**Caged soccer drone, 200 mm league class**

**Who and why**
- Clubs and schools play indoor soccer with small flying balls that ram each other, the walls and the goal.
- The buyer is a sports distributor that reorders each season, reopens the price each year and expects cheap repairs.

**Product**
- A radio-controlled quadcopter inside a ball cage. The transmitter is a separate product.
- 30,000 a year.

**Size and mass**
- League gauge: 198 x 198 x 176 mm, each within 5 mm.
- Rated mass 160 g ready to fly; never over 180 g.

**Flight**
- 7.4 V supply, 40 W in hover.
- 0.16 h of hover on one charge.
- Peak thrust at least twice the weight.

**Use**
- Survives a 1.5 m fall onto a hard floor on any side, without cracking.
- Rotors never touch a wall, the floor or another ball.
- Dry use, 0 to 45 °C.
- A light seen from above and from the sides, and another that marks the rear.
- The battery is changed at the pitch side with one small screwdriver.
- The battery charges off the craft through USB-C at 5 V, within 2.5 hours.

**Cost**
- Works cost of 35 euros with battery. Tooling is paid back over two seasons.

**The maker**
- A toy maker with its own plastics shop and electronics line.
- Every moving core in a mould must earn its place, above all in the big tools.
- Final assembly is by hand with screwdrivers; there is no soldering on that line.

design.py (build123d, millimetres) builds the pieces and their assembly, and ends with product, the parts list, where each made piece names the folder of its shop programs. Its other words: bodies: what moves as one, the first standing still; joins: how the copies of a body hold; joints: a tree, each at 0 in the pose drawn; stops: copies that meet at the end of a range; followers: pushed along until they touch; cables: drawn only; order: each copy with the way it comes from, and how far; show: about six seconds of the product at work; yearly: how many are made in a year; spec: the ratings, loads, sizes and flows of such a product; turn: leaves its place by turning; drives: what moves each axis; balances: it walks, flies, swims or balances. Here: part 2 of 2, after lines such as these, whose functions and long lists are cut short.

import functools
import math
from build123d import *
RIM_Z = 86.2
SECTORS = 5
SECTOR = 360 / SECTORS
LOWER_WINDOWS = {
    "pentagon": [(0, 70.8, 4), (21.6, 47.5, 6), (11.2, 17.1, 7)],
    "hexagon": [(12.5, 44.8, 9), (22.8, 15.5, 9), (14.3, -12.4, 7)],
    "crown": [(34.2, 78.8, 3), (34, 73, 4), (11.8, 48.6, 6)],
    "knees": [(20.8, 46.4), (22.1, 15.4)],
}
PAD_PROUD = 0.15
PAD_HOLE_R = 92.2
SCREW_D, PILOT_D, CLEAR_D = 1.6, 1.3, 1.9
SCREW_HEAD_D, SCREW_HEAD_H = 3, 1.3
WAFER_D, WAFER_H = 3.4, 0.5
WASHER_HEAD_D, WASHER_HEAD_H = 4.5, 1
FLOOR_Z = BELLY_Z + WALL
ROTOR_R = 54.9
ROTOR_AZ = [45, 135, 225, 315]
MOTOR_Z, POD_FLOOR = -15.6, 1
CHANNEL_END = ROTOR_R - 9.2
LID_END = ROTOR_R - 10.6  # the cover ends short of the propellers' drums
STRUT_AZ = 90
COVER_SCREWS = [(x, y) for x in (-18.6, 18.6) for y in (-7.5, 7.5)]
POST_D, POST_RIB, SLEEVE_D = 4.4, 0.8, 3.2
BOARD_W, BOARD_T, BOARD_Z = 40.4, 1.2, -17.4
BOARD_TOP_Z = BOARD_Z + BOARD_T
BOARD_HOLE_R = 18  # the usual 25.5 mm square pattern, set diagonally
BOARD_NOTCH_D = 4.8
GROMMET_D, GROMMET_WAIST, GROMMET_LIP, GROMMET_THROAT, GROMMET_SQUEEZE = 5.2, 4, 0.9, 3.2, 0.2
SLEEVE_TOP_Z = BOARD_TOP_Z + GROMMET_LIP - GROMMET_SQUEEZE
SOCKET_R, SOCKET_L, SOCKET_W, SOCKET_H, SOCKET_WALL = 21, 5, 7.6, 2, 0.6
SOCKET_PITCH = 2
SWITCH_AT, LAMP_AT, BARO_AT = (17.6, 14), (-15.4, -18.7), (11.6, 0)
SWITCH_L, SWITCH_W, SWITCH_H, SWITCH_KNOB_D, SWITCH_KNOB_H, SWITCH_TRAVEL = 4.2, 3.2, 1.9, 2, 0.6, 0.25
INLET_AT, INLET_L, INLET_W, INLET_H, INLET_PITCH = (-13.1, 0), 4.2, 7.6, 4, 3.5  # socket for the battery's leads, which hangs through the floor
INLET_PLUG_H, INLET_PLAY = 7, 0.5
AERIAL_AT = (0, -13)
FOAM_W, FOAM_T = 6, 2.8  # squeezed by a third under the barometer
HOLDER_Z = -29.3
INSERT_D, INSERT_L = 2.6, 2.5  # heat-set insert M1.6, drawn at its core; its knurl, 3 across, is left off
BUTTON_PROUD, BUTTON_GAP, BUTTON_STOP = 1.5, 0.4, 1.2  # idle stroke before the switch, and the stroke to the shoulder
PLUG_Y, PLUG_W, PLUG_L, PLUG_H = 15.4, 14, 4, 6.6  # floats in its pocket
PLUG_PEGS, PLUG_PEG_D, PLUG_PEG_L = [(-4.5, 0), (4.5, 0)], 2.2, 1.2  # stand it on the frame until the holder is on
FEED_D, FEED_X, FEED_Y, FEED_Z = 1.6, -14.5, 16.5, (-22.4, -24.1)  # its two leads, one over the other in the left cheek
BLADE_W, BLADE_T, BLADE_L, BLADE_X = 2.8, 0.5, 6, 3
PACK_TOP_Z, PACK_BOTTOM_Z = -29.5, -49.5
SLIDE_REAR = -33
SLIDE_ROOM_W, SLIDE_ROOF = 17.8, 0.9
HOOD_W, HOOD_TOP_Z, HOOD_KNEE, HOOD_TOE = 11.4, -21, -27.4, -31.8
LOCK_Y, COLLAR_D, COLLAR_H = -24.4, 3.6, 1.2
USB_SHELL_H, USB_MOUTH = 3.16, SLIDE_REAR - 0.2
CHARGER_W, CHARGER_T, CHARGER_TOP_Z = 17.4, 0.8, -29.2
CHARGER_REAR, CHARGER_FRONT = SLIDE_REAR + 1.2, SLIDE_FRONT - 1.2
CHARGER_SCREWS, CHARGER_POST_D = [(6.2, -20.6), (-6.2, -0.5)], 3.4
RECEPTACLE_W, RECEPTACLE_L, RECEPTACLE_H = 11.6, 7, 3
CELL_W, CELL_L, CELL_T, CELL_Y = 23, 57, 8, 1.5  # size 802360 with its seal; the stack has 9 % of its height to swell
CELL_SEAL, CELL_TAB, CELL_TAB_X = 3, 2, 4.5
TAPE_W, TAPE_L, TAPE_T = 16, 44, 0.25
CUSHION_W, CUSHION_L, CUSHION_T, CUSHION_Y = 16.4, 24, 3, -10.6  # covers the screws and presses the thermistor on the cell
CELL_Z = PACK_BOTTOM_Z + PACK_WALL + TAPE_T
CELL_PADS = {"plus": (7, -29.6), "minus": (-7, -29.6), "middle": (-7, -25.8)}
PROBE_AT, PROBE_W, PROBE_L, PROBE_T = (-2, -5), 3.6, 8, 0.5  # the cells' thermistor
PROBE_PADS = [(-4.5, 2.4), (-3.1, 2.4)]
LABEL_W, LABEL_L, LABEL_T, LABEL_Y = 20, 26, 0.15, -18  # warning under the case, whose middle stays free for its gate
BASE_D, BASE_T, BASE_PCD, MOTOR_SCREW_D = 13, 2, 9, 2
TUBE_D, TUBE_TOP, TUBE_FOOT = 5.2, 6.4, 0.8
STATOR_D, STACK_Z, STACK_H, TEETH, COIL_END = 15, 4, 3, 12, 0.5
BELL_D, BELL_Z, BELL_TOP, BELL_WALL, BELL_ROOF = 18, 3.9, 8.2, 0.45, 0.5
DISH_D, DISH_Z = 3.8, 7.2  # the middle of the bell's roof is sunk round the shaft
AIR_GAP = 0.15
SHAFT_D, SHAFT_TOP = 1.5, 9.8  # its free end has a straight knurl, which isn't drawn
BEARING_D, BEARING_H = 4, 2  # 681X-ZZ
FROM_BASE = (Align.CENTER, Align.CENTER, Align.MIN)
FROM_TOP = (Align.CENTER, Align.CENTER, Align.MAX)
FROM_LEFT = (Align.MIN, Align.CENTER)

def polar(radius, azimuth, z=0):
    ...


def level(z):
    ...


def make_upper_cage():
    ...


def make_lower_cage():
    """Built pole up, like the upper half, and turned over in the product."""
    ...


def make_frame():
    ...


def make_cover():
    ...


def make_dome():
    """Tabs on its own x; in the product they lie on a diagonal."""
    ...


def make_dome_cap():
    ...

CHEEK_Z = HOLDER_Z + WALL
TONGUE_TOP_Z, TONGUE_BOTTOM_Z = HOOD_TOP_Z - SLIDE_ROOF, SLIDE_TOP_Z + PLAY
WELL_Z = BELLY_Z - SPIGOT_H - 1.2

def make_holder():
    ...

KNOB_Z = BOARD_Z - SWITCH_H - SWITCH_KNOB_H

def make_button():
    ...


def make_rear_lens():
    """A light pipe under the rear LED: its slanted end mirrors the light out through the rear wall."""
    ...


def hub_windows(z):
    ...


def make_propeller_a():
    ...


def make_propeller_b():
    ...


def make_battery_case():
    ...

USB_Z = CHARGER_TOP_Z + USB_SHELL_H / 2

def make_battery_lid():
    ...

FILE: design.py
def make_charge_board():
    with BuildPart() as board:
        with BuildSketch():
            with Locations((0, (CHARGER_REAR + CHARGER_FRONT) / 2)):
                RectangleRounded(CHARGER_W, CHARGER_FRONT - CHARGER_REAR, 1)
            with Locations(*CHARGER_SCREWS):
                Circle(CLEAR_D / 2, mode=Mode.SUBTRACT)
        extrude(amount=CHARGER_T)
    return board.part


def make_flight_board():
    with BuildPart() as board:
        with BuildSketch() as plan:
            RectangleRounded(BOARD_W, BOARD_W, 2)
            with PolarLocations(BOARD_HOLE_R, 4):  # the grommets slip in from the edge
                Circle(GROMMET_WAIST / 2, mode=Mode.SUBTRACT)
                Rectangle(BOARD_W, GROMMET_THROAT, align=FROM_LEFT, mode=Mode.SUBTRACT)
            with Locations(*[(x + math.copysign(2, x), y) for x, y in COVER_SCREWS]):
                SlotCenterToCenter(4, BOARD_NOTCH_D, mode=Mode.SUBTRACT)
        extrude(amount=BOARD_T)
    return board.part


def foam_pad(width, length, thickness):
    with BuildPart() as foam:
        with BuildSketch():
            RectangleRounded(width, length, 1)
        extrude(amount=thickness)
    return foam.part


def make_barometer_foam():
    return foam_pad(FOAM_W, FOAM_W, FOAM_T)


def make_cell_tape():
    return foam_pad(TAPE_W, TAPE_L, TAPE_T)


def make_cell_cushion():
    return foam_pad(CUSHION_W, CUSHION_L, CUSHION_T)


# ---------------------------------------------------------------- bought parts


def make_motor_base():
    with BuildPart() as base:
        with BuildSketch():
            Circle(BASE_D / 2)
            with GridLocations(0, BASE_PCD, 1, 2):
                Circle(MOTOR_SCREW_D / 2, mode=Mode.SUBTRACT)
        extrude(amount=BASE_T)
        with Locations((0, 0, -TUBE_FOOT)):
            Cylinder(TUBE_D / 2, TUBE_TOP + TUBE_FOOT, align=FROM_BASE)
            Cylinder(BEARING_D / 2 - 0.4, TUBE_TOP + TUBE_FOOT, align=FROM_BASE, mode=Mode.SUBTRACT)
        with Locations((0, 0, -TUBE_FOOT), (0, 0, TUBE_TOP - BEARING_H)):
            Cylinder(BEARING_D / 2, BEARING_H, align=FROM_BASE, mode=Mode.SUBTRACT)
    return base.part


def make_motor_stator():
    with BuildPart() as stator:
        with BuildSketch(level(STACK_Z)):
            Circle(STATOR_D / 2)
            Circle(STATOR_D / 2 - 0.6, mode=Mode.SUBTRACT)
            with PolarLocations(STATOR_D / 2, TEETH):
                Rectangle(2, 0.8, mode=Mode.SUBTRACT)
            with PolarLocations(0, TEETH, 180 / TEETH):
                Rectangle(STATOR_D / 2 - 0.3, 0.9, align=FROM_LEFT)
            Circle(TUBE_D / 2 + 1)
            Circle(TUBE_D / 2, mode=Mode.SUBTRACT)
        extrude(amount=STACK_H)
    return stator.part


def make_motor_windings():
    with BuildPart() as windings:
        with BuildSketch(level(STACK_Z - COIL_END)):
            with PolarLocations(0, TEETH, 180 / TEETH):
                Polygon((3.8, -0.8), (6.6, -1.3), (6.6, 1.3), (3.8, 0.8), align=None)
        extrude(amount=STACK_H + 2 * COIL_END)
        with BuildSketch(level(STACK_Z - COIL_END)):  # links between the coils
            Circle(4.4)
            Circle(3.4, mode=Mode.SUBTRACT)
        extrude(amount=COIL_END - 0.1)
        add(make_motor_stator(), mode=Mode.SUBTRACT)
    return windings.part


CLIP_Z, CLIP_T = -TUBE_FOOT - 0.35, 0.3


def make_motor_bell():
    with BuildPart() as bell:
        with BuildSketch(Plane.XZ):
            r, roof, shaft, dish = BELL_D / 2, BELL_TOP - BELL_ROOF, SHAFT_D / 2, DISH_D / 2
            Polygon((0, CLIP_Z - 0.5), (shaft, CLIP_Z - 0.5), (shaft, CLIP_Z), (shaft - 0.2, CLIP_Z), (shaft - 0.2, CLIP_Z + CLIP_T), (shaft, CLIP_Z + CLIP_T), (shaft, TUBE_TOP + 0.05), (1.1, TUBE_TOP + 0.05),
                    (dish + BELL_WALL, DISH_Z - BELL_ROOF), (dish + BELL_WALL, roof), (r - BELL_WALL, roof), (r - BELL_WALL, BELL_Z), (r, BELL_Z), (r, BELL_TOP - 0.3), (r - 0.3, BELL_TOP),
                    (dish, BELL_TOP), (dish, DISH_Z), (shaft, DISH_Z), (shaft, SHAFT_TOP - 0.15), (shaft - 0.15, SHAFT_TOP), (0, SHAFT_TOP), align=None)
        revolve(axis=Axis.Z)
        extrude(hub_windows(roof), amount=BELL_ROOF, mode=Mode.SUBTRACT)
    return bell.part


def ring(outer, inner, z, height):
    with BuildPart() as part:
        with BuildSketch(level(z)):
            Circle(outer / 2)
            Circle(inner / 2, mode=Mode.SUBTRACT)
        extrude(amount=height)
    return part.part


def make_motor_magnets():
    return ring(BELL_D - 2 * BELL_WALL, STATOR_D + 2 * AIR_GAP, STACK_Z - 0.1, STACK_H + 0.2)


def make_motor_bearing():
    return ring(BEARING_D, SHAFT_D, 0, BEARING_H)


def make_motor_clip():
    return ring(2.8, SHAFT_D - 0.4, CLIP_Z, CLIP_T)


def screw(d, length, head_d, head_h, point):
    """A cross-recessed screw: the head bears on z = 0 and the shank points to -z."""
    with BuildPart() as part:
        with BuildSketch(Plane.XZ) as profile:
            Polygon((0, -length), (d / 2 - 0.6 * point, -length), (d / 2, -length + point), (d / 2, 0), (head_d / 2, 0), (head_d / 2, head_h), (0, head_h), align=None)
            fillet(profile.vertices().group_by(Axis.Y)[-1].sort_by(Axis.X)[-1], head_h / 2)
        revolve(axis=Axis.Z)
        for turn in (0, 90):
            with BuildSketch(Plane.XZ.rotated((0, 0, turn))):
                Polygon((-0.2, head_h - 0.55 * d), (0.2, head_h - 0.55 * d), (0.55 * d, head_h), (-0.55 * d, head_h), align=None)
            extrude(amount=0.2, both=True, mode=Mode.SUBTRACT)
    return part.part


def make_body_screw():
    return screw(SCREW_D, 10, SCREW_HEAD_D, SCREW_HEAD_H, 1)


def make_board_screw():
    return screw(SCREW_D, 4, WASHER_HEAD_D, WASHER_HEAD_H, 0.4)


def make_battery_screw():
    return screw(SCREW_D, 4, 3.2, SCREW_HEAD_H, 0.2)


def make_insert():
    return ring(INSERT_D, SCREW_D, -INSERT_L, INSERT_L)


def make_pad_screw():
    return screw(SCREW_D, 5, WAFER_D, WAFER_H, 0.4)


def make_charger_screw():
    return screw(SCREW_D, 3.5, WAFER_D, WAFER_H, 0.4)


def make_motor_screw():
    return screw(MOTOR_SCREW_D, 3, 4, 1.6, 0.25)


def make_grommet():
    with BuildPart() as grommet:
        with BuildSketch(Plane.XZ):
            bore, waist, lip = SLEEVE_D / 2, GROMMET_WAIST / 2, GROMMET_D / 2
            Polygon((bore, -GROMMET_LIP), (lip, -GROMMET_LIP), (lip, 0), (waist, 0), (waist, BOARD_T), (lip, BOARD_T), (lip, BOARD_T + GROMMET_LIP), (bore, BOARD_T + GROMMET_LIP), align=None)
        revolve(axis=Axis.Z)
    return grommet.part


def plug_outline(length, width, play):
    """The plug for a socket of that size, seen along its way in; its cut corner keys it."""
    with BuildSketch(level(SOCKET_WALL)) as outline:
        Rectangle(length - 2 * SOCKET_WALL + 2 * play, width - 2 * SOCKET_WALL + 2 * play)
        chamfer(outline.vertices().sort_by(Axis((0, 0, 0), (1, 1, 0)))[0], 0.8)
    return outline.sketch


def make_motor_socket():
    with BuildPart() as socket:
        Box(SOCKET_L, SOCKET_W, SOCKET_H, align=FROM_BASE)
        extrude(plug_outline(SOCKET_L, SOCKET_W, -0.02), amount=SOCKET_H, mode=Mode.SUBTRACT)
        with Locations((SOCKET_L / 2, 0, SOCKET_WALL)):
            Box(3 * SOCKET_WALL, 2 * SOCKET_PITCH + 1.4, SOCKET_H, align=FROM_BASE, mode=Mode.SUBTRACT)
    return socket.part


def make_motor_plug():
    with BuildPart() as plug:
        extrude(plug_outline(SOCKET_L, SOCKET_W, 0), amount=SOCKET_H - SOCKET_WALL + 0.2)
    return plug.part


def make_power_socket():
    with BuildPart() as socket:
        Box(INLET_L, INLET_W, INLET_H, align=FROM_BASE)
        extrude(plug_outline(INLET_L, INLET_W, -0.02), amount=INLET_H, mode=Mode.SUBTRACT)
    return socket.part


def make_power_plug():
    with BuildPart() as plug:
        extrude(plug_outline(INLET_L, INLET_W, 0), amount=INLET_PLUG_H)
        chamfer(plug.edges().group_by(Axis.Z)[0], 0.3)
    return plug.part


def make_switch_body():
    with BuildPart() as body:
        Box(SWITCH_W, SWITCH_L, SWITCH_H, align=FROM_TOP)
        with Locations((0, 0, -SWITCH_H)):
            Cylinder(SWITCH_KNOB_D / 2 + 0.05, 2 * (0.6 + SWITCH_TRAVEL), mode=Mode.SUBTRACT)
    return body.part


def make_switch_knob():
    with BuildPart() as knob:
        with Locations((0, 0, -SWITCH_H - SWITCH_KNOB_H)):
            Cylinder(SWITCH_KNOB_D / 2, SWITCH_KNOB_H + 0.6, align=FROM_BASE)
    return knob.part


BLADE_Z = CHARGER_TOP_Z + RECEPTACLE_H / 2


def make_battery_plug():
    with BuildPart() as plug:
        with Locations((0, 0, CHEEK_Z)):
            Box(PLUG_W, PLUG_L, PLUG_H, align=FROM_BASE)
        with BuildSketch(level(CHEEK_Z + PLUG_H)):
            with Locations(*PLUG_PEGS):
                Circle(PLUG_PEG_D / 2)
        extrude(amount=PLUG_PEG_L)
        chamfer(plug.edges().group_by(Axis.Z)[-1], 0.3)
        with BuildSketch(level(BLADE_Z)) as blades:
            with Locations((-BLADE_X, -PLUG_L / 2), (BLADE_X, -PLUG_L / 2)):
                Rectangle(BLADE_W, BLADE_L, align=(Align.CENTER, Align.MAX))
            chamfer(blades.vertices().group_by(Axis.Y)[0], 0.6)
        extrude(amount=BLADE_T / 2, both=True)
    return plug.part


def make_battery_socket():
    with BuildPart() as socket:
        Box(RECEPTACLE_W, RECEPTACLE_L, RECEPTACLE_H, align=FROM_BASE)
        with Locations((-BLADE_X, RECEPTACLE_L / 2, RECEPTACLE_H / 2), (BLADE_X, RECEPTACLE_L / 2, RECEPTACLE_H / 2)):
            Box(BLADE_W + 0.4, 2 * (RECEPTACLE_L - 2), BLADE_T, mode=Mode.SUBTRACT)
    return socket.part


def make_usb_socket():
    """USB Type-C receptacle, 8.94 x 3.16 x 6.8; its mouth is at y = 0."""
    with BuildPart() as socket:
        with BuildSketch(Plane.XZ):
            with Locations((0, USB_SHELL_H / 2)):
                SlotOverall(8.94, USB_SHELL_H)
        extrude(amount=-6.8)
        with BuildSketch(Plane.XZ):
            with Locations((0, USB_SHELL_H / 2)):
                SlotOverall(8.34, 2.56)
                Rectangle(6.69, 0.7, mode=Mode.SUBTRACT)
        extrude(amount=-6.2, mode=Mode.SUBTRACT)
    return socket.part


def make_cell():
    with BuildPart() as cell:
        Box(CELL_W, CELL_L, CELL_T, align=FROM_BASE)
        fillet(cell.edges().filter_by(Axis.Y), 1.5)
        with Locations((0, -CELL_L / 2, CELL_T / 2)):
            Box(CELL_W - 2, CELL_SEAL, 1, align=(Align.CENTER, Align.MAX, Align.CENTER))
            with GridLocations(2 * CELL_TAB_X, 0, 2, 1):
                Box(4, CELL_SEAL + CELL_TAB, 0.3, align=(Align.CENTER, Align.MAX, Align.CENTER))
    return cell.part


def make_thermistor():
    with BuildPart() as film:
        Box(PROBE_W, PROBE_L, PROBE_T, align=FROM_BASE)
    return film.part


def make_warning_label():
    with BuildPart() as label:
        with BuildSketch():
            RectangleRounded(LABEL_W, LABEL_L, 2)
        extrude(amount=LABEL_T)
    return label.part


# ---------------------------------------------------------------- the product

CENTRE = Pos(0, 0, RIM_Z)
OVER = Rot(180, 0, 0)
ARMS = [CENTRE * Rot(0, 0, az) for az in ROTOR_AZ]
MOTORS = [arm * Pos(ROTOR_R, 0, MOTOR_Z) for arm in ARMS]
ROTORS = [CENTRE * Pos(polar(ROTOR_R, az, MOTOR_Z)) for az in ROTOR_AZ]
POSTS = [CENTRE * Pos(polar(BOARD_HOLE_R, az, BOARD_Z)) for az in range(0, 360, 90)]
CHARGER_Z, CELL_TOP_Z = CHARGER_TOP_Z - CHARGER_T, CELL_Z + 2 * CELL_T
PAD_SCREW_Z = -(LOWER_WINDOWS["pentagon"][-1][1] + PAD_PROUD + 0.1)
PADS = [CENTRE * Pos(polar(PAD_HOLE_R, STRUT_AZ + k * SECTOR, PAD_SCREW_Z)) * OVER for k in range(SECTORS)]

if __name__ == "__main__":
    propeller_a, propeller_b = make_propeller_a(), make_propeller_b()
    base, stator, windings, bell = make_motor_base(), make_motor_stator(), make_motor_windings(), make_motor_bell()
    magnets, bearing, clip = make_motor_magnets(), make_motor_bearing(), make_motor_clip()
    socket, plug, grommet, cell = make_motor_socket(), make_motor_plug(), make_grommet(), make_cell()
    motor_screw, pad_screw, board_screw, body_screw = make_motor_screw(), make_pad_screw(), make_board_screw(), make_body_screw()
    charger_screw = make_charger_screw()
    assembly = Compound(children=[
        CENTRE * make_frame(),  # Frame-1
        CENTRE * Rot(0, 0, STRUT_AZ + 180) * make_upper_cage(),  # Upper cage-1
        CENTRE * Rot(0, 0, STRUT_AZ) * OVER * make_lower_cage(),  # Lower cage-1
        *[place * pad_screw for place in PADS],  # Pad screw
        CENTRE * make_cover(),  # Cover-1
        ARMS[0] * make_dome(),  # Dome-1
        CENTRE * make_dome_cap(),  # Dome cap-1
        CENTRE * make_holder(),  # Battery holder-1
        CENTRE * Pos(0, LOCK_Y, TONGUE_TOP_Z) * make_insert(),  # Insert-1
        *[CENTRE * Pos(x, y, WELL_Z) * OVER * body_screw for x, y in COVER_SCREWS],  # Body screw
        CENTRE * Pos(*SWITCH_AT) * make_button(),  # Power button-1
        CENTRE * Pos(LAMP_AT[0], 0) * make_rear_lens(),  # Rear lens-1
        CENTRE * Pos(0, PLUG_Y) * make_battery_plug(),  # Battery plug-1
        CENTRE * Pos(*INLET_AT, BOARD_Z) * OVER * make_power_socket(),  # Power socket-1
        CENTRE * Pos(*INLET_AT, BOARD_Z) * OVER * make_power_plug(),  # Power plug-1
        *[place * base for place in MOTORS],  # Motor base
        *[place * stator for place in MOTORS],  # Motor stator
        *[place * windings for place in MOTORS],  # Motor windings
        *[place * Pos(0, 0, z) * bearing for place in MOTORS for z in (-TUBE_FOOT, TUBE_TOP - BEARING_H)],  # Motor bearing
        *[place * bell for place in ROTORS],  # Motor bell
        *[place * magnets for place in ROTORS],  # Motor magnet ring
        *[place * clip for place in ROTORS],  # Motor clip
        *[place * Pos(0, y, -POD_FLOOR) * OVER * motor_screw for place in MOTORS for y in (-BASE_PCD / 2, BASE_PCD / 2)],  # Motor screw
        *[place * propeller_b for place in ROTORS[0::2]],  # Propeller B
        *[place * propeller_a for place in ROTORS[1::2]],  # Propeller A
        CENTRE * Pos(0, 0, BOARD_Z) * make_flight_board(),  # Flight board-1
        *[arm * Pos(SOCKET_R, 0, BOARD_TOP_Z) * socket for arm in ARMS],  # Motor socket
        *[arm * Pos(SOCKET_R, 0, BOARD_TOP_Z) * plug for arm in ARMS],  # Motor plug
        CENTRE * Pos(*SWITCH_AT, BOARD_Z) * make_switch_body(),  # Switch body-1
        CENTRE * Pos(*SWITCH_AT, BOARD_Z) * make_switch_knob(),  # Switch knob-1
        CENTRE * Pos(*BARO_AT, FLOOR_Z) * make_barometer_foam(),  # Barometer foam-1
        *[place * grommet for place in POSTS],  # Grommet
        *[place * Pos(0, 0, SLEEVE_TOP_Z - BOARD_Z) * board_screw for place in POSTS],  # Board screw
        CENTRE * make_battery_case(),  # Battery case-1
        CENTRE * make_battery_lid(),  # Battery lid-1
        CENTRE * Pos(0, LABEL_Y, PACK_BOTTOM_Z - LABEL_T) * make_warning_label(),  # Warning label-1
        CENTRE * Pos(0, CELL_Y, CELL_Z - TAPE_T) * make_cell_tape(),  # Cell tape-1

        *[CENTRE * Pos(0, CELL_Y, CELL_Z + k * CELL_T) * cell for k in range(2)],  # Cell
        CENTRE * Pos(*PROBE_AT, CELL_TOP_Z) * make_thermistor(),  # Thermistor-1
        CENTRE * Pos(0, CUSHION_Y, CHARGER_Z - CUSHION_T) * make_cell_cushion(),  # Cell cushion-1
        CENTRE * Pos(0, 0, CHARGER_Z) * make_charge_board(),  # Charge board-1
        *[CENTRE * Pos(x, y, CHARGER_Z) * OVER * charger_screw for x, y in CHARGER_SCREWS],  # Charger screw
        CENTRE * Pos(0, CHARGER_FRONT - RECEPTACLE_L / 2, CHARGER_TOP_Z) * make_battery_socket(),  # Battery socket-1
        CENTRE * Pos(0, USB_MOUTH, CHARGER_TOP_Z) * make_usb_socket(),  # USB socket-1
        CENTRE * Pos(0, LOCK_Y, HOOD_TOP_Z + COLLAR_H) * make_battery_screw(),  # Battery screw-1
    ])

MOTOR = "brushless outrunner motor 1503, 4500 KV, 2 cells, 5 A, shaft 1.5 with a knurled end"
MOTOR_PARTS = {"Motor base": ("aluminium 6061-T6", "black anodised", 0.8), "Motor stator": ("electrical steel", "blackened steel", 1.7), "Motor windings": ("copper", "#2b2320 paint", 1.2),
               "Motor bearing": ("bearing steel", "steel", 0.14), "Motor bell": ("steel", "blackened steel", 1.7), "Motor magnet ring": ("bonded neodymium", "dark grey paint", 0.9), "Motor clip": ("spring steel", "steel", 0.012)}
MOTOR_THREADS = {"Motor base": [{"male": False, "d": MOTOR_SCREW_D, "pitch": 0.4, "from": [0, y, 0], "to": [0, y, BASE_T]} for y in (-BASE_PCD / 2, BASE_PCD / 2)]}
MOTOR_LINK = "keyed wire-to-board connector, 3 pins, 2 mm pitch, 5 A"
POWER_LINK = "keyed wire-to-board power connector, 2 pins, 3.5 mm pitch, 20 A"
SWITCH = "tactile switch 4.2 x 3.2 x 2.5, surface mount, 4 N"
BLACK = "#1c1c1c plastic"
ROTOR_NAMES = ["front right", "front left", "rear left", "rear right"]
PROPELLERS = ["Propeller B-1", "Propeller A-1", "Propeller B-2", "Propeller A-2"]
UP, DOWN = [0, 0, 1], [0, 0, -1]
LEAD_D = 1
BUTTON_STROKE = BUTTON_GAP + SWITCH_TRAVEL


def copies(name, count, first=1):
    return [f"{name}-{k}" for k in range(first, first + count)]


def spot(place, x, y, z):
    return [round(v, 3) for v in (place * Pos(x, y, z)).position]


def motor_copies(k):
    return [f"{name}-{k}" for name in MOTOR_PARTS if name != "Motor bearing"] + copies("Motor bearing", 2, 2 * k - 1)


def wire(d, finish, place, *points):
    """A lead on the craft through points, each (x, y, z) in place's frame."""
    spots = [Vector(spot(place, *p)) for p in points]
    ways = [spots[min(k + 1, len(spots) - 1)] - spots[max(k - 1, 0)] for k in range(len(spots))]
    return {"d": d, "finish": finish, "through": [["craft", list(p), [round(v, 3) for v in way.normalized()]] for p, way in zip(spots, ways)]}


def motor_lead(arm, k, finish):
    plug_z, base_z, y = BOARD_TOP_Z + 1.4, MOTOR_Z + 0.8, 1.1 * k
    return wire(LEAD_D, finish, arm, (SOCKET_R + SOCKET_L / 2 - SOCKET_WALL, 1.3 * k, plug_z), (SOCKET_R + 4, 1.25 * k, plug_z - 0.1), (31, y, plug_z - 1.2), (LID_END - 5, y, plug_z - 0.7),
                (CHANNEL_END, y, base_z), (ROTOR_R - BASE_D / 2 + 0.1, y, base_z))


def feed_lead(z, finish):
    """From the power plug along the left cheek, and round a bend of three diameters to the battery plug."""
    bend = 3.1 * FEED_D
    centre = Vector(FEED_X + bend, FEED_Y - bend, z)
    start = (INLET_AT[0] - SOCKET_WALL, INLET_AT[1] + INLET_W / 2 - SOCKET_WALL, z)
    return wire(FEED_D, finish, CENTRE, start, (FEED_X, COVER_SCREWS[1][1], z), *[centre + polar(bend, az) for az in (180, 150, 120, 90)], (-PLUG_W / 2, FEED_Y, z))


def probe_lead(side, pad):
    x, y, z = PROBE_AT[0] + side * PROBE_W / 5, PROBE_AT[1] + PROBE_L / 2, CELL_TOP_Z + PROBE_T / 2
    return wire(0.4, "black rubber", CENTRE, (x, y, z), ((x + pad[0]) / 2, pad[1] - 1, z + 0.2), (*pad, CHARGER_Z))


TAB_Y = CELL_Y - CELL_L / 2 - CELL_SEAL - CELL_TAB / 2
LOW_TAB_Z, HIGH_TAB_Z = CELL_Z + CELL_T / 2, CELL_Z + 1.5 * CELL_T

product = {
    "name": "Caged soccer quadcopter, 198 mm",
    "yearly": 30000,
    "pieces": {
        "Upper cage": {"folder": "upper_cage", "material": "PP", "finish": BLACK},  # impact copolymer, tough below 0 C
        "Lower cage": {"folder": "lower_cage", "material": "PP", "finish": BLACK},  # impact copolymer, tough below 0 C
        "Frame": {"folder": "frame", "material": "PA6", "finish": BLACK},  # unfilled impact grade, conditioned before assembly, so that a hit on a strut's end only bends it
        "Cover": {"folder": "cover", "material": "ABS", "finish": BLACK},
        "Dome": {"folder": "dome", "material": "PC", "finish": "white plastic"},
        "Dome cap": {"folder": "dome_cap", "material": "ABS", "finish": "#080808 plastic"},
        "Battery holder": {"folder": "battery_holder", "material": "PA6", "finish": BLACK},
        "Power button": {"folder": "power_button", "material": "ABS", "finish": BLACK},
        "Rear lens": {"folder": "rear_lens", "material": "PC", "finish": "clear"},
        "Propeller A": {"folder": "propeller_a", "material": "PP", "finish": BLACK},
        "Propeller B": {"folder": "propeller_b", "material": "PP", "finish": BLACK},
        "Battery case": {"folder": "battery_case", "material": "PC-ABS V0", "finish": BLACK},
        "Battery lid": {"folder": "battery_lid", "material": "PC-ABS V0", "finish": BLACK},
        "Flight board": {"folder": "flight_board", "material": "FR4", "finish": "green plastic"},
        "Charge board": {"folder": "charge_board", "material": "FR4", "finish": "green plastic"},
        "Barometer foam": {"folder": "barometer_foam", "material": "foam", "finish": "dark grey foam"},
        "Cell tape": {"folder": "cell_tape", "material": "foam", "finish": "white foam"},
        "Cell cushion": {"folder": "cell_cushion", "material": "foam", "finish": "dark grey foam"},
        **{name: {"bought": MOTOR, "material": material, "finish": finish, "grams": grams, "threads": MOTOR_THREADS.get(name, [])} for name, (material, finish, grams) in MOTOR_PARTS.items()},
        "Motor screw": {"bought": "ISO7045 M2x3", "finish": "blackened steel"},  # bought with a locking patch, which isn't drawn
        "Body screw": {"bought": "TAPPING 1.6x10", "finish": "blackened steel"},
        "Board screw": {"bought": "thread-forming screw 1.6 x 4, washer head 4.5, cross recess", "material": "steel", "finish": "zinc steel", "grams": 0.15,
                        "threads": [{"male": True, "d": SCREW_D, "pitch": -0.64, "from": [0, 0, 0], "to": [0, 0, -4]}]},
        "Battery screw": {"bought": "ISO7045 M1.6x4", "finish": "blackened steel"},  # bought with a nylon patch, which isn't drawn
        "Insert": {"bought": "INSERT M1.6x2.5"},
        "Pad screw": {"bought": "thread-forming screw 1.6 x 5, wafer head, cross recess", "material": "steel", "finish": "blackened steel", "grams": 0.1,
                      "threads": [{"male": True, "d": SCREW_D, "pitch": -0.64, "from": [0, 0, 0], "to": [0, 0, -5]}]},
        "Charger screw": {"bought": "thread-forming screw 1.6 x 3.5, wafer head, cross recess", "material": "steel", "finish": "zinc steel", "grams": 0.08,
                          "threads": [{"male": True, "d": SCREW_D, "pitch": -0.64, "from": [0, 0, 0], "to": [0, 0, -3.5]}]},
        "Grommet": {"bought": "silicone damping grommet for a 4 mm hole in a 1.2 mm board, bore 3.2", "material": "silicone", "finish": "blue rubber", "grams": 0.03},
        "Motor socket": {"bought": MOTOR_LINK + ", socket", "material": "PA6", "finish": "white plastic", "grams": 0.08},
        "Motor plug": {"bought": MOTOR_LINK + ", plug", "material": "PA6", "finish": "white plastic", "grams": 0.08},
        "Power socket": {"bought": POWER_LINK + ", socket", "material": "PA6", "finish": "yellow plastic", "grams": 0.3},
        "Power plug": {"bought": POWER_LINK + ", plug, crimped", "material": "PA6", "finish": "yellow plastic", "grams": 0.35},
        "Switch body": {"bought": SWITCH, "material": "PA6", "finish": "black plastic", "grams": 0.06},
        "Switch knob": {"bought": SWITCH, "material": "acetal (POM)", "finish": "grey plastic", "grams": 0.01},
        "Battery plug": {"bought": "blade battery connector, 2 pins, 20 A, plug", "material": "PA6", "finish": "black plastic", "grams": 0.8},
        "Battery socket": {"bought": "blade battery connector, 2 pins, 20 A, board socket", "material": "PA6", "finish": "black plastic", "grams": 0.6},
        "USB socket": {"bought": "USB Type-C receptacle, 6 pins, 5 V 3 A", "material": "stainless steel 304", "finish": "blackened steel", "grams": 0.5},
        "Cell": {"bought": "lithium polymer pouch cell 802360, 3.7 V, 950 mAh, 25 C, tabs", "material": "foil pouch, lithium polymer", "finish": "silver foil", "grams": 23},
        "Thermistor": {"bought": "NTC film thermistor 10k, B 3435, 0.5 thick, self-adhesive, leads", "material": "polyimide film", "finish": "#b8741a plastic", "grams": 0.03},
        "Warning label": {"bought": "printed film label 20 x 26, self-adhesive: sharp blades, disarm before reaching in", "material": "PC", "finish": "yellow plastic", "grams": 0.09},
    },
    "bodies": {
        "craft": ["Frame-1"],
        **{f"{name} rotor": [f"Motor bell-{k}", f"Motor magnet ring-{k}", f"Motor clip-{k}", PROPELLERS[k - 1]] for k, name in enumerate(ROTOR_NAMES, 1)},
        "button": ["Power button-1"],
        "knob": ["Switch knob-1"],
    },
    "joins": [
        ["Upper cage-1", "Lower cage-1", "snap"],  # two sprung hooks at each high pad hold it down on its tongue
        ["Dome-1", "Cover-1", "snap"],
        ["Dome cap-1", "Dome-1", "glue"],
        ["Insert-1", "Battery holder-1", "press"],  # set in hot, so that the nylon fills its knurl
        ["Rear lens-1", "Frame-1", "glue"],
        *[[propeller, f"Motor bell-{k}", how] for k, propeller in enumerate(PROPELLERS, 1) for how in ("press", "snap")],  # boss on the shaft, beads under the bell
        *[[f"Motor socket-{k}", "Flight board-1", "solder"] for k in range(1, 5)],
        *[[f"Motor plug-{k}", f"Motor socket-{k}", "press"] for k in range(1, 5)],  # held by the connector's own detent and contacts, and by the cover over it
        ["Power socket-1", "Flight board-1", "solder"],
        ["Power plug-1", "Power socket-1", "press"],  # held by its contacts, and by the holder under it
        ["Switch body-1", "Flight board-1", "solder"],
        ["Barometer foam-1", "Frame-1", "glue"],
        ["Battery lid-1", "Battery case-1", "glue"],  # solvent cement
        ["Cell tape-1", "Battery case-1", "glue"],
        ["Warning label-1", "Battery case-1", "glue"],
        ["Cell-1", "Cell tape-1", "glue"],
        ["Cell-2", "Cell-1", "glue"],  # by a transfer tape too thin to draw
        ["Thermistor-1", "Cell-2", "glue"],
        ["Cell cushion-1", "Charge board-1", "glue"],
        ["Battery socket-1", "Charge board-1", "solder"],
        ["USB socket-1", "Charge board-1", "solder"],
    ],
    "joints": [
        *[{"name": name, "type": "hinge", "on": "craft", "moves": f"{name} rotor", "at": spot(place, 0, 0, 0), "axis": UP} for name, place in zip(ROTOR_NAMES, ROTORS)],
        {"name": "power", "type": "slide", "on": "craft", "moves": "button", "at": spot(CENTRE, *SWITCH_AT, HOLDER_Z), "axis": UP, "range": [0, BUTTON_STROKE]},
        {"name": "switch", "type": "slide", "on": "craft", "moves": "knob", "at": spot(CENTRE, *SWITCH_AT, KNOB_Z), "axis": UP, "range": [0, SWITCH_TRAVEL]},
    ],
    "followers": [{"joint": "switch", "between": ["Switch knob-1", "Power button-1"], "toward": -1}],
    # The range ends where the knob bottoms in its switch; a harder press goes on, through the board's grommets, to the button's shoulder
    "stops": [{"joint": "power", "at": 0, "between": ["Power button-1", "Battery holder-1"]}, {"joint": "power", "at": BUTTON_STROKE, "between": ["Power button-1", "Switch knob-1"]}],
    # Direct drive: 4500 rpm/V gives 2.1 mN m an ampere. Hover takes 4.2 mN m at 16,500 rpm; rated is 2.1 A of the motor's 5 A, and the peak lifts 2.3 times the weight.
    # The speed is the bare motor's 35,000 rpm; its propeller holds it to about 27,000
    "drives": [{"joint": name, "by": [f"Motor stator-{k}", f"Motor bell-{k}"], "rated": 0.0045, "peak": 0.01, "speed": 210000, "brake": False} for k, name in enumerate(ROTOR_NAMES, 1)],
    "balances": True,
    # Rails: pack, two cells in series, 7.4 V, 5.4 A in hover, 8 A mean in hard play and 20 A in bursts: cell tabs, 20 AWG leads, 25 A fuse and protection switch (29 A at the least, hot)
    #   on the charge board, blade connector (20 A), 20 AWG silicone leads, keyed power plug (20 A), flight board's planes.
    #   3.3 V, 60 mA, from the flight board's regulator, which the button and the processor switch: processor, sensors, radio and the four motor controllers.
    #   With that rail off, resistors hold all the bridges' gates shut, and the craft draws 11 uA from the pack.
    #   USB 5 V, limited to 1.35 A: the charge board's step-up charger, which fills the cells in under two hours, balances them and reads the thermistor on the upper cell.
    # Each motor: its own sensorless controller, flashed through a test pad, and a bridge of six MOSFETs (13 milliohm), a keyed plug (5 A) and three 26 AWG leads inside the arm. There is no brake or encoder.
    # Power switch, centre light and rear light stand on the flight board.
    # Stop: the STOP line holds all four controllers in reset, which opens their bridges. The power button pulls it by a transistor, without the processor; the radio's stop, through the processor.
    # The processor starts the rotors only when the transmitter has armed them, and pulls STOP when a blade is blocked.
    "cables": [
        *[motor_lead(arm, k, finish) for arm in ARMS for k, finish in ((-1, "red rubber"), (0, "black rubber"), (1, "white rubber"))],
        *[feed_lead(z, finish) for z, finish in zip(FEED_Z, ("red rubber", "black rubber"))],
        *[probe_lead(side, pad) for side, pad in zip((-1, 1), PROBE_PADS)],
        wire(FEED_D, "red rubber", CENTRE, (CELL_TAB_X + 1.5, TAB_Y, HIGH_TAB_Z), (*CELL_PADS["plus"], CHARGER_Z)),
        wire(FEED_D, "black rubber", CENTRE, (-CELL_TAB_X - 1.5, TAB_Y - 0.2, LOW_TAB_Z), (-7.8, TAB_Y - 0.3, HIGH_TAB_Z), (*CELL_PADS["minus"], CHARGER_Z)),
        wire(FEED_D, "blue rubber", CENTRE, (CELL_TAB_X - 1, TAB_Y, LOW_TAB_Z), (1 - CELL_TAB_X, TAB_Y, HIGH_TAB_Z)),
        wire(0.8, "blue rubber", CENTRE, (-CELL_TAB_X, TAB_Y + 0.8, HIGH_TAB_Z), (*CELL_PADS["middle"], CHARGER_Z)),
        wire(0.6, "white rubber", CENTRE, (*AERIAL_AT, BOARD_TOP_Z), (0, -13, -13), (3, -12, -9), (9, -8, -7), (12, 0, -6.5), (10, 7, -6.5)),  # aerial, a quarter wave
    ],
    "order": [
        {"put": ["Frame-1"]},
        *[step for k in range(1, 5) for step in ({"put": motor_copies(k), "from": UP, "travel": 15}, {"put": copies("Motor screw", 2, 2 * k - 1), "from": DOWN, "travel": 12})],
        {"put": ["Barometer foam-1"], "from": UP, "travel": 15},
        {"put": ["Rear lens-1"], "path": [[0, 3, 0], [0, 0, 15]]},
        {"group": "flight board", "steps": [
            {"put": ["Flight board-1"]},
            {"put": copies("Motor socket", 4), "from": UP, "travel": 8},
            {"put": ["Switch body-1", "Switch knob-1"], "from": DOWN, "travel": 8},
            {"put": ["Power socket-1"], "from": DOWN, "travel": 8},
            *[{"put": [f"Grommet-{k + 1}"], "from": [round(v) for v in polar(1, 90 * k)], "travel": 8} for k in range(4)]]},
        {"put": ["@flight board"], "from": UP, "travel": 20},
        {"put": copies("Board screw", 4), "from": UP, "travel": 15},
        {"put": copies("Motor plug", 4), "from": UP, "travel": 12},
        {"group": "top", "steps": [{"put": ["Cover-1"]}, {"put": ["Dome-1"], "from": UP, "travel": 10}, {"put": ["Dome cap-1"], "from": UP, "travel": 10}]},
        {"put": ["@top"], "from": UP, "travel": 20},
        {"put": ["Power plug-1", "Battery plug-1", "Power button-1"], "from": DOWN, "travel": 15},  # with the craft on its back, all in plain view
        {"group": "holder", "steps": [{"put": ["Battery holder-1"]}, {"put": ["Insert-1"], "from": UP, "travel": 15}]},
        {"put": ["@holder"], "from": DOWN, "travel": 15},
        {"put": copies("Body screw", 4), "from": DOWN, "travel": 25},
        {"put": PROPELLERS, "from": UP, "travel": 15},
        {"put": ["Lower cage-1"], "from": DOWN, "travel": 80},
        {"put": ["Upper cage-1"], "from": UP, "travel": 60},
        {"put": copies("Pad screw", SECTORS), "from": DOWN, "travel": 12},
        {"group": "charge board", "steps": [{"put": ["Charge board-1"]}, {"put": ["Battery socket-1", "USB socket-1"], "from": UP, "travel": 8}]},
        {"group": "pack", "steps": [
            {"put": ["@charge board"]},
            {"put": ["Battery lid-1"], "turn": {"at": spot(CENTRE, 0, SLIDE_REAR + SLIDE_ROOF / 2, USB_Z), "axis": [1, 0, 0], "angle": 7}, "path": [[0, -2, 0], [0, 0, 15]]},  # hooked over the USB socket
            {"put": copies("Charger screw", 2), "from": DOWN, "travel": 10},
            # the board's leads are soldered to the cells' tabs before the case goes on
            *[{"put": [copy], "from": DOWN, "travel": 25} for copy in ("Cell cushion-1", "Thermistor-1", "Cell-2", "Cell-1", "Cell tape-1", "Battery case-1", "Warning label-1")]]},
        {"put": ["@pack"], "path": [[0, -36, 0], [0, 0, -8], [0, 36, 0], [0, 0, -70]]},
        {"put": ["Battery screw-1"], "from": UP, "travel": 12},
    ],
    "show": [
        {"move": {"power": BUTTON_STROKE}, "seconds": 0.4},
        {"move": {"power": 0}, "light": True, "seconds": 0.4},
        {"move": {name: 360 * (-1) ** k for k, name in enumerate(ROTOR_NAMES)}, "seconds": 1.4},
        {"move": {name: 3600 * (-1) ** k for k, name in enumerate(ROTOR_NAMES)}, "seconds": 4, "steady": True},
    ],
    "spec": {"size": [198, 198, 176], "grams": 160, "volts": 7.4, "watts": 40, "run_hours": 0.16},
}
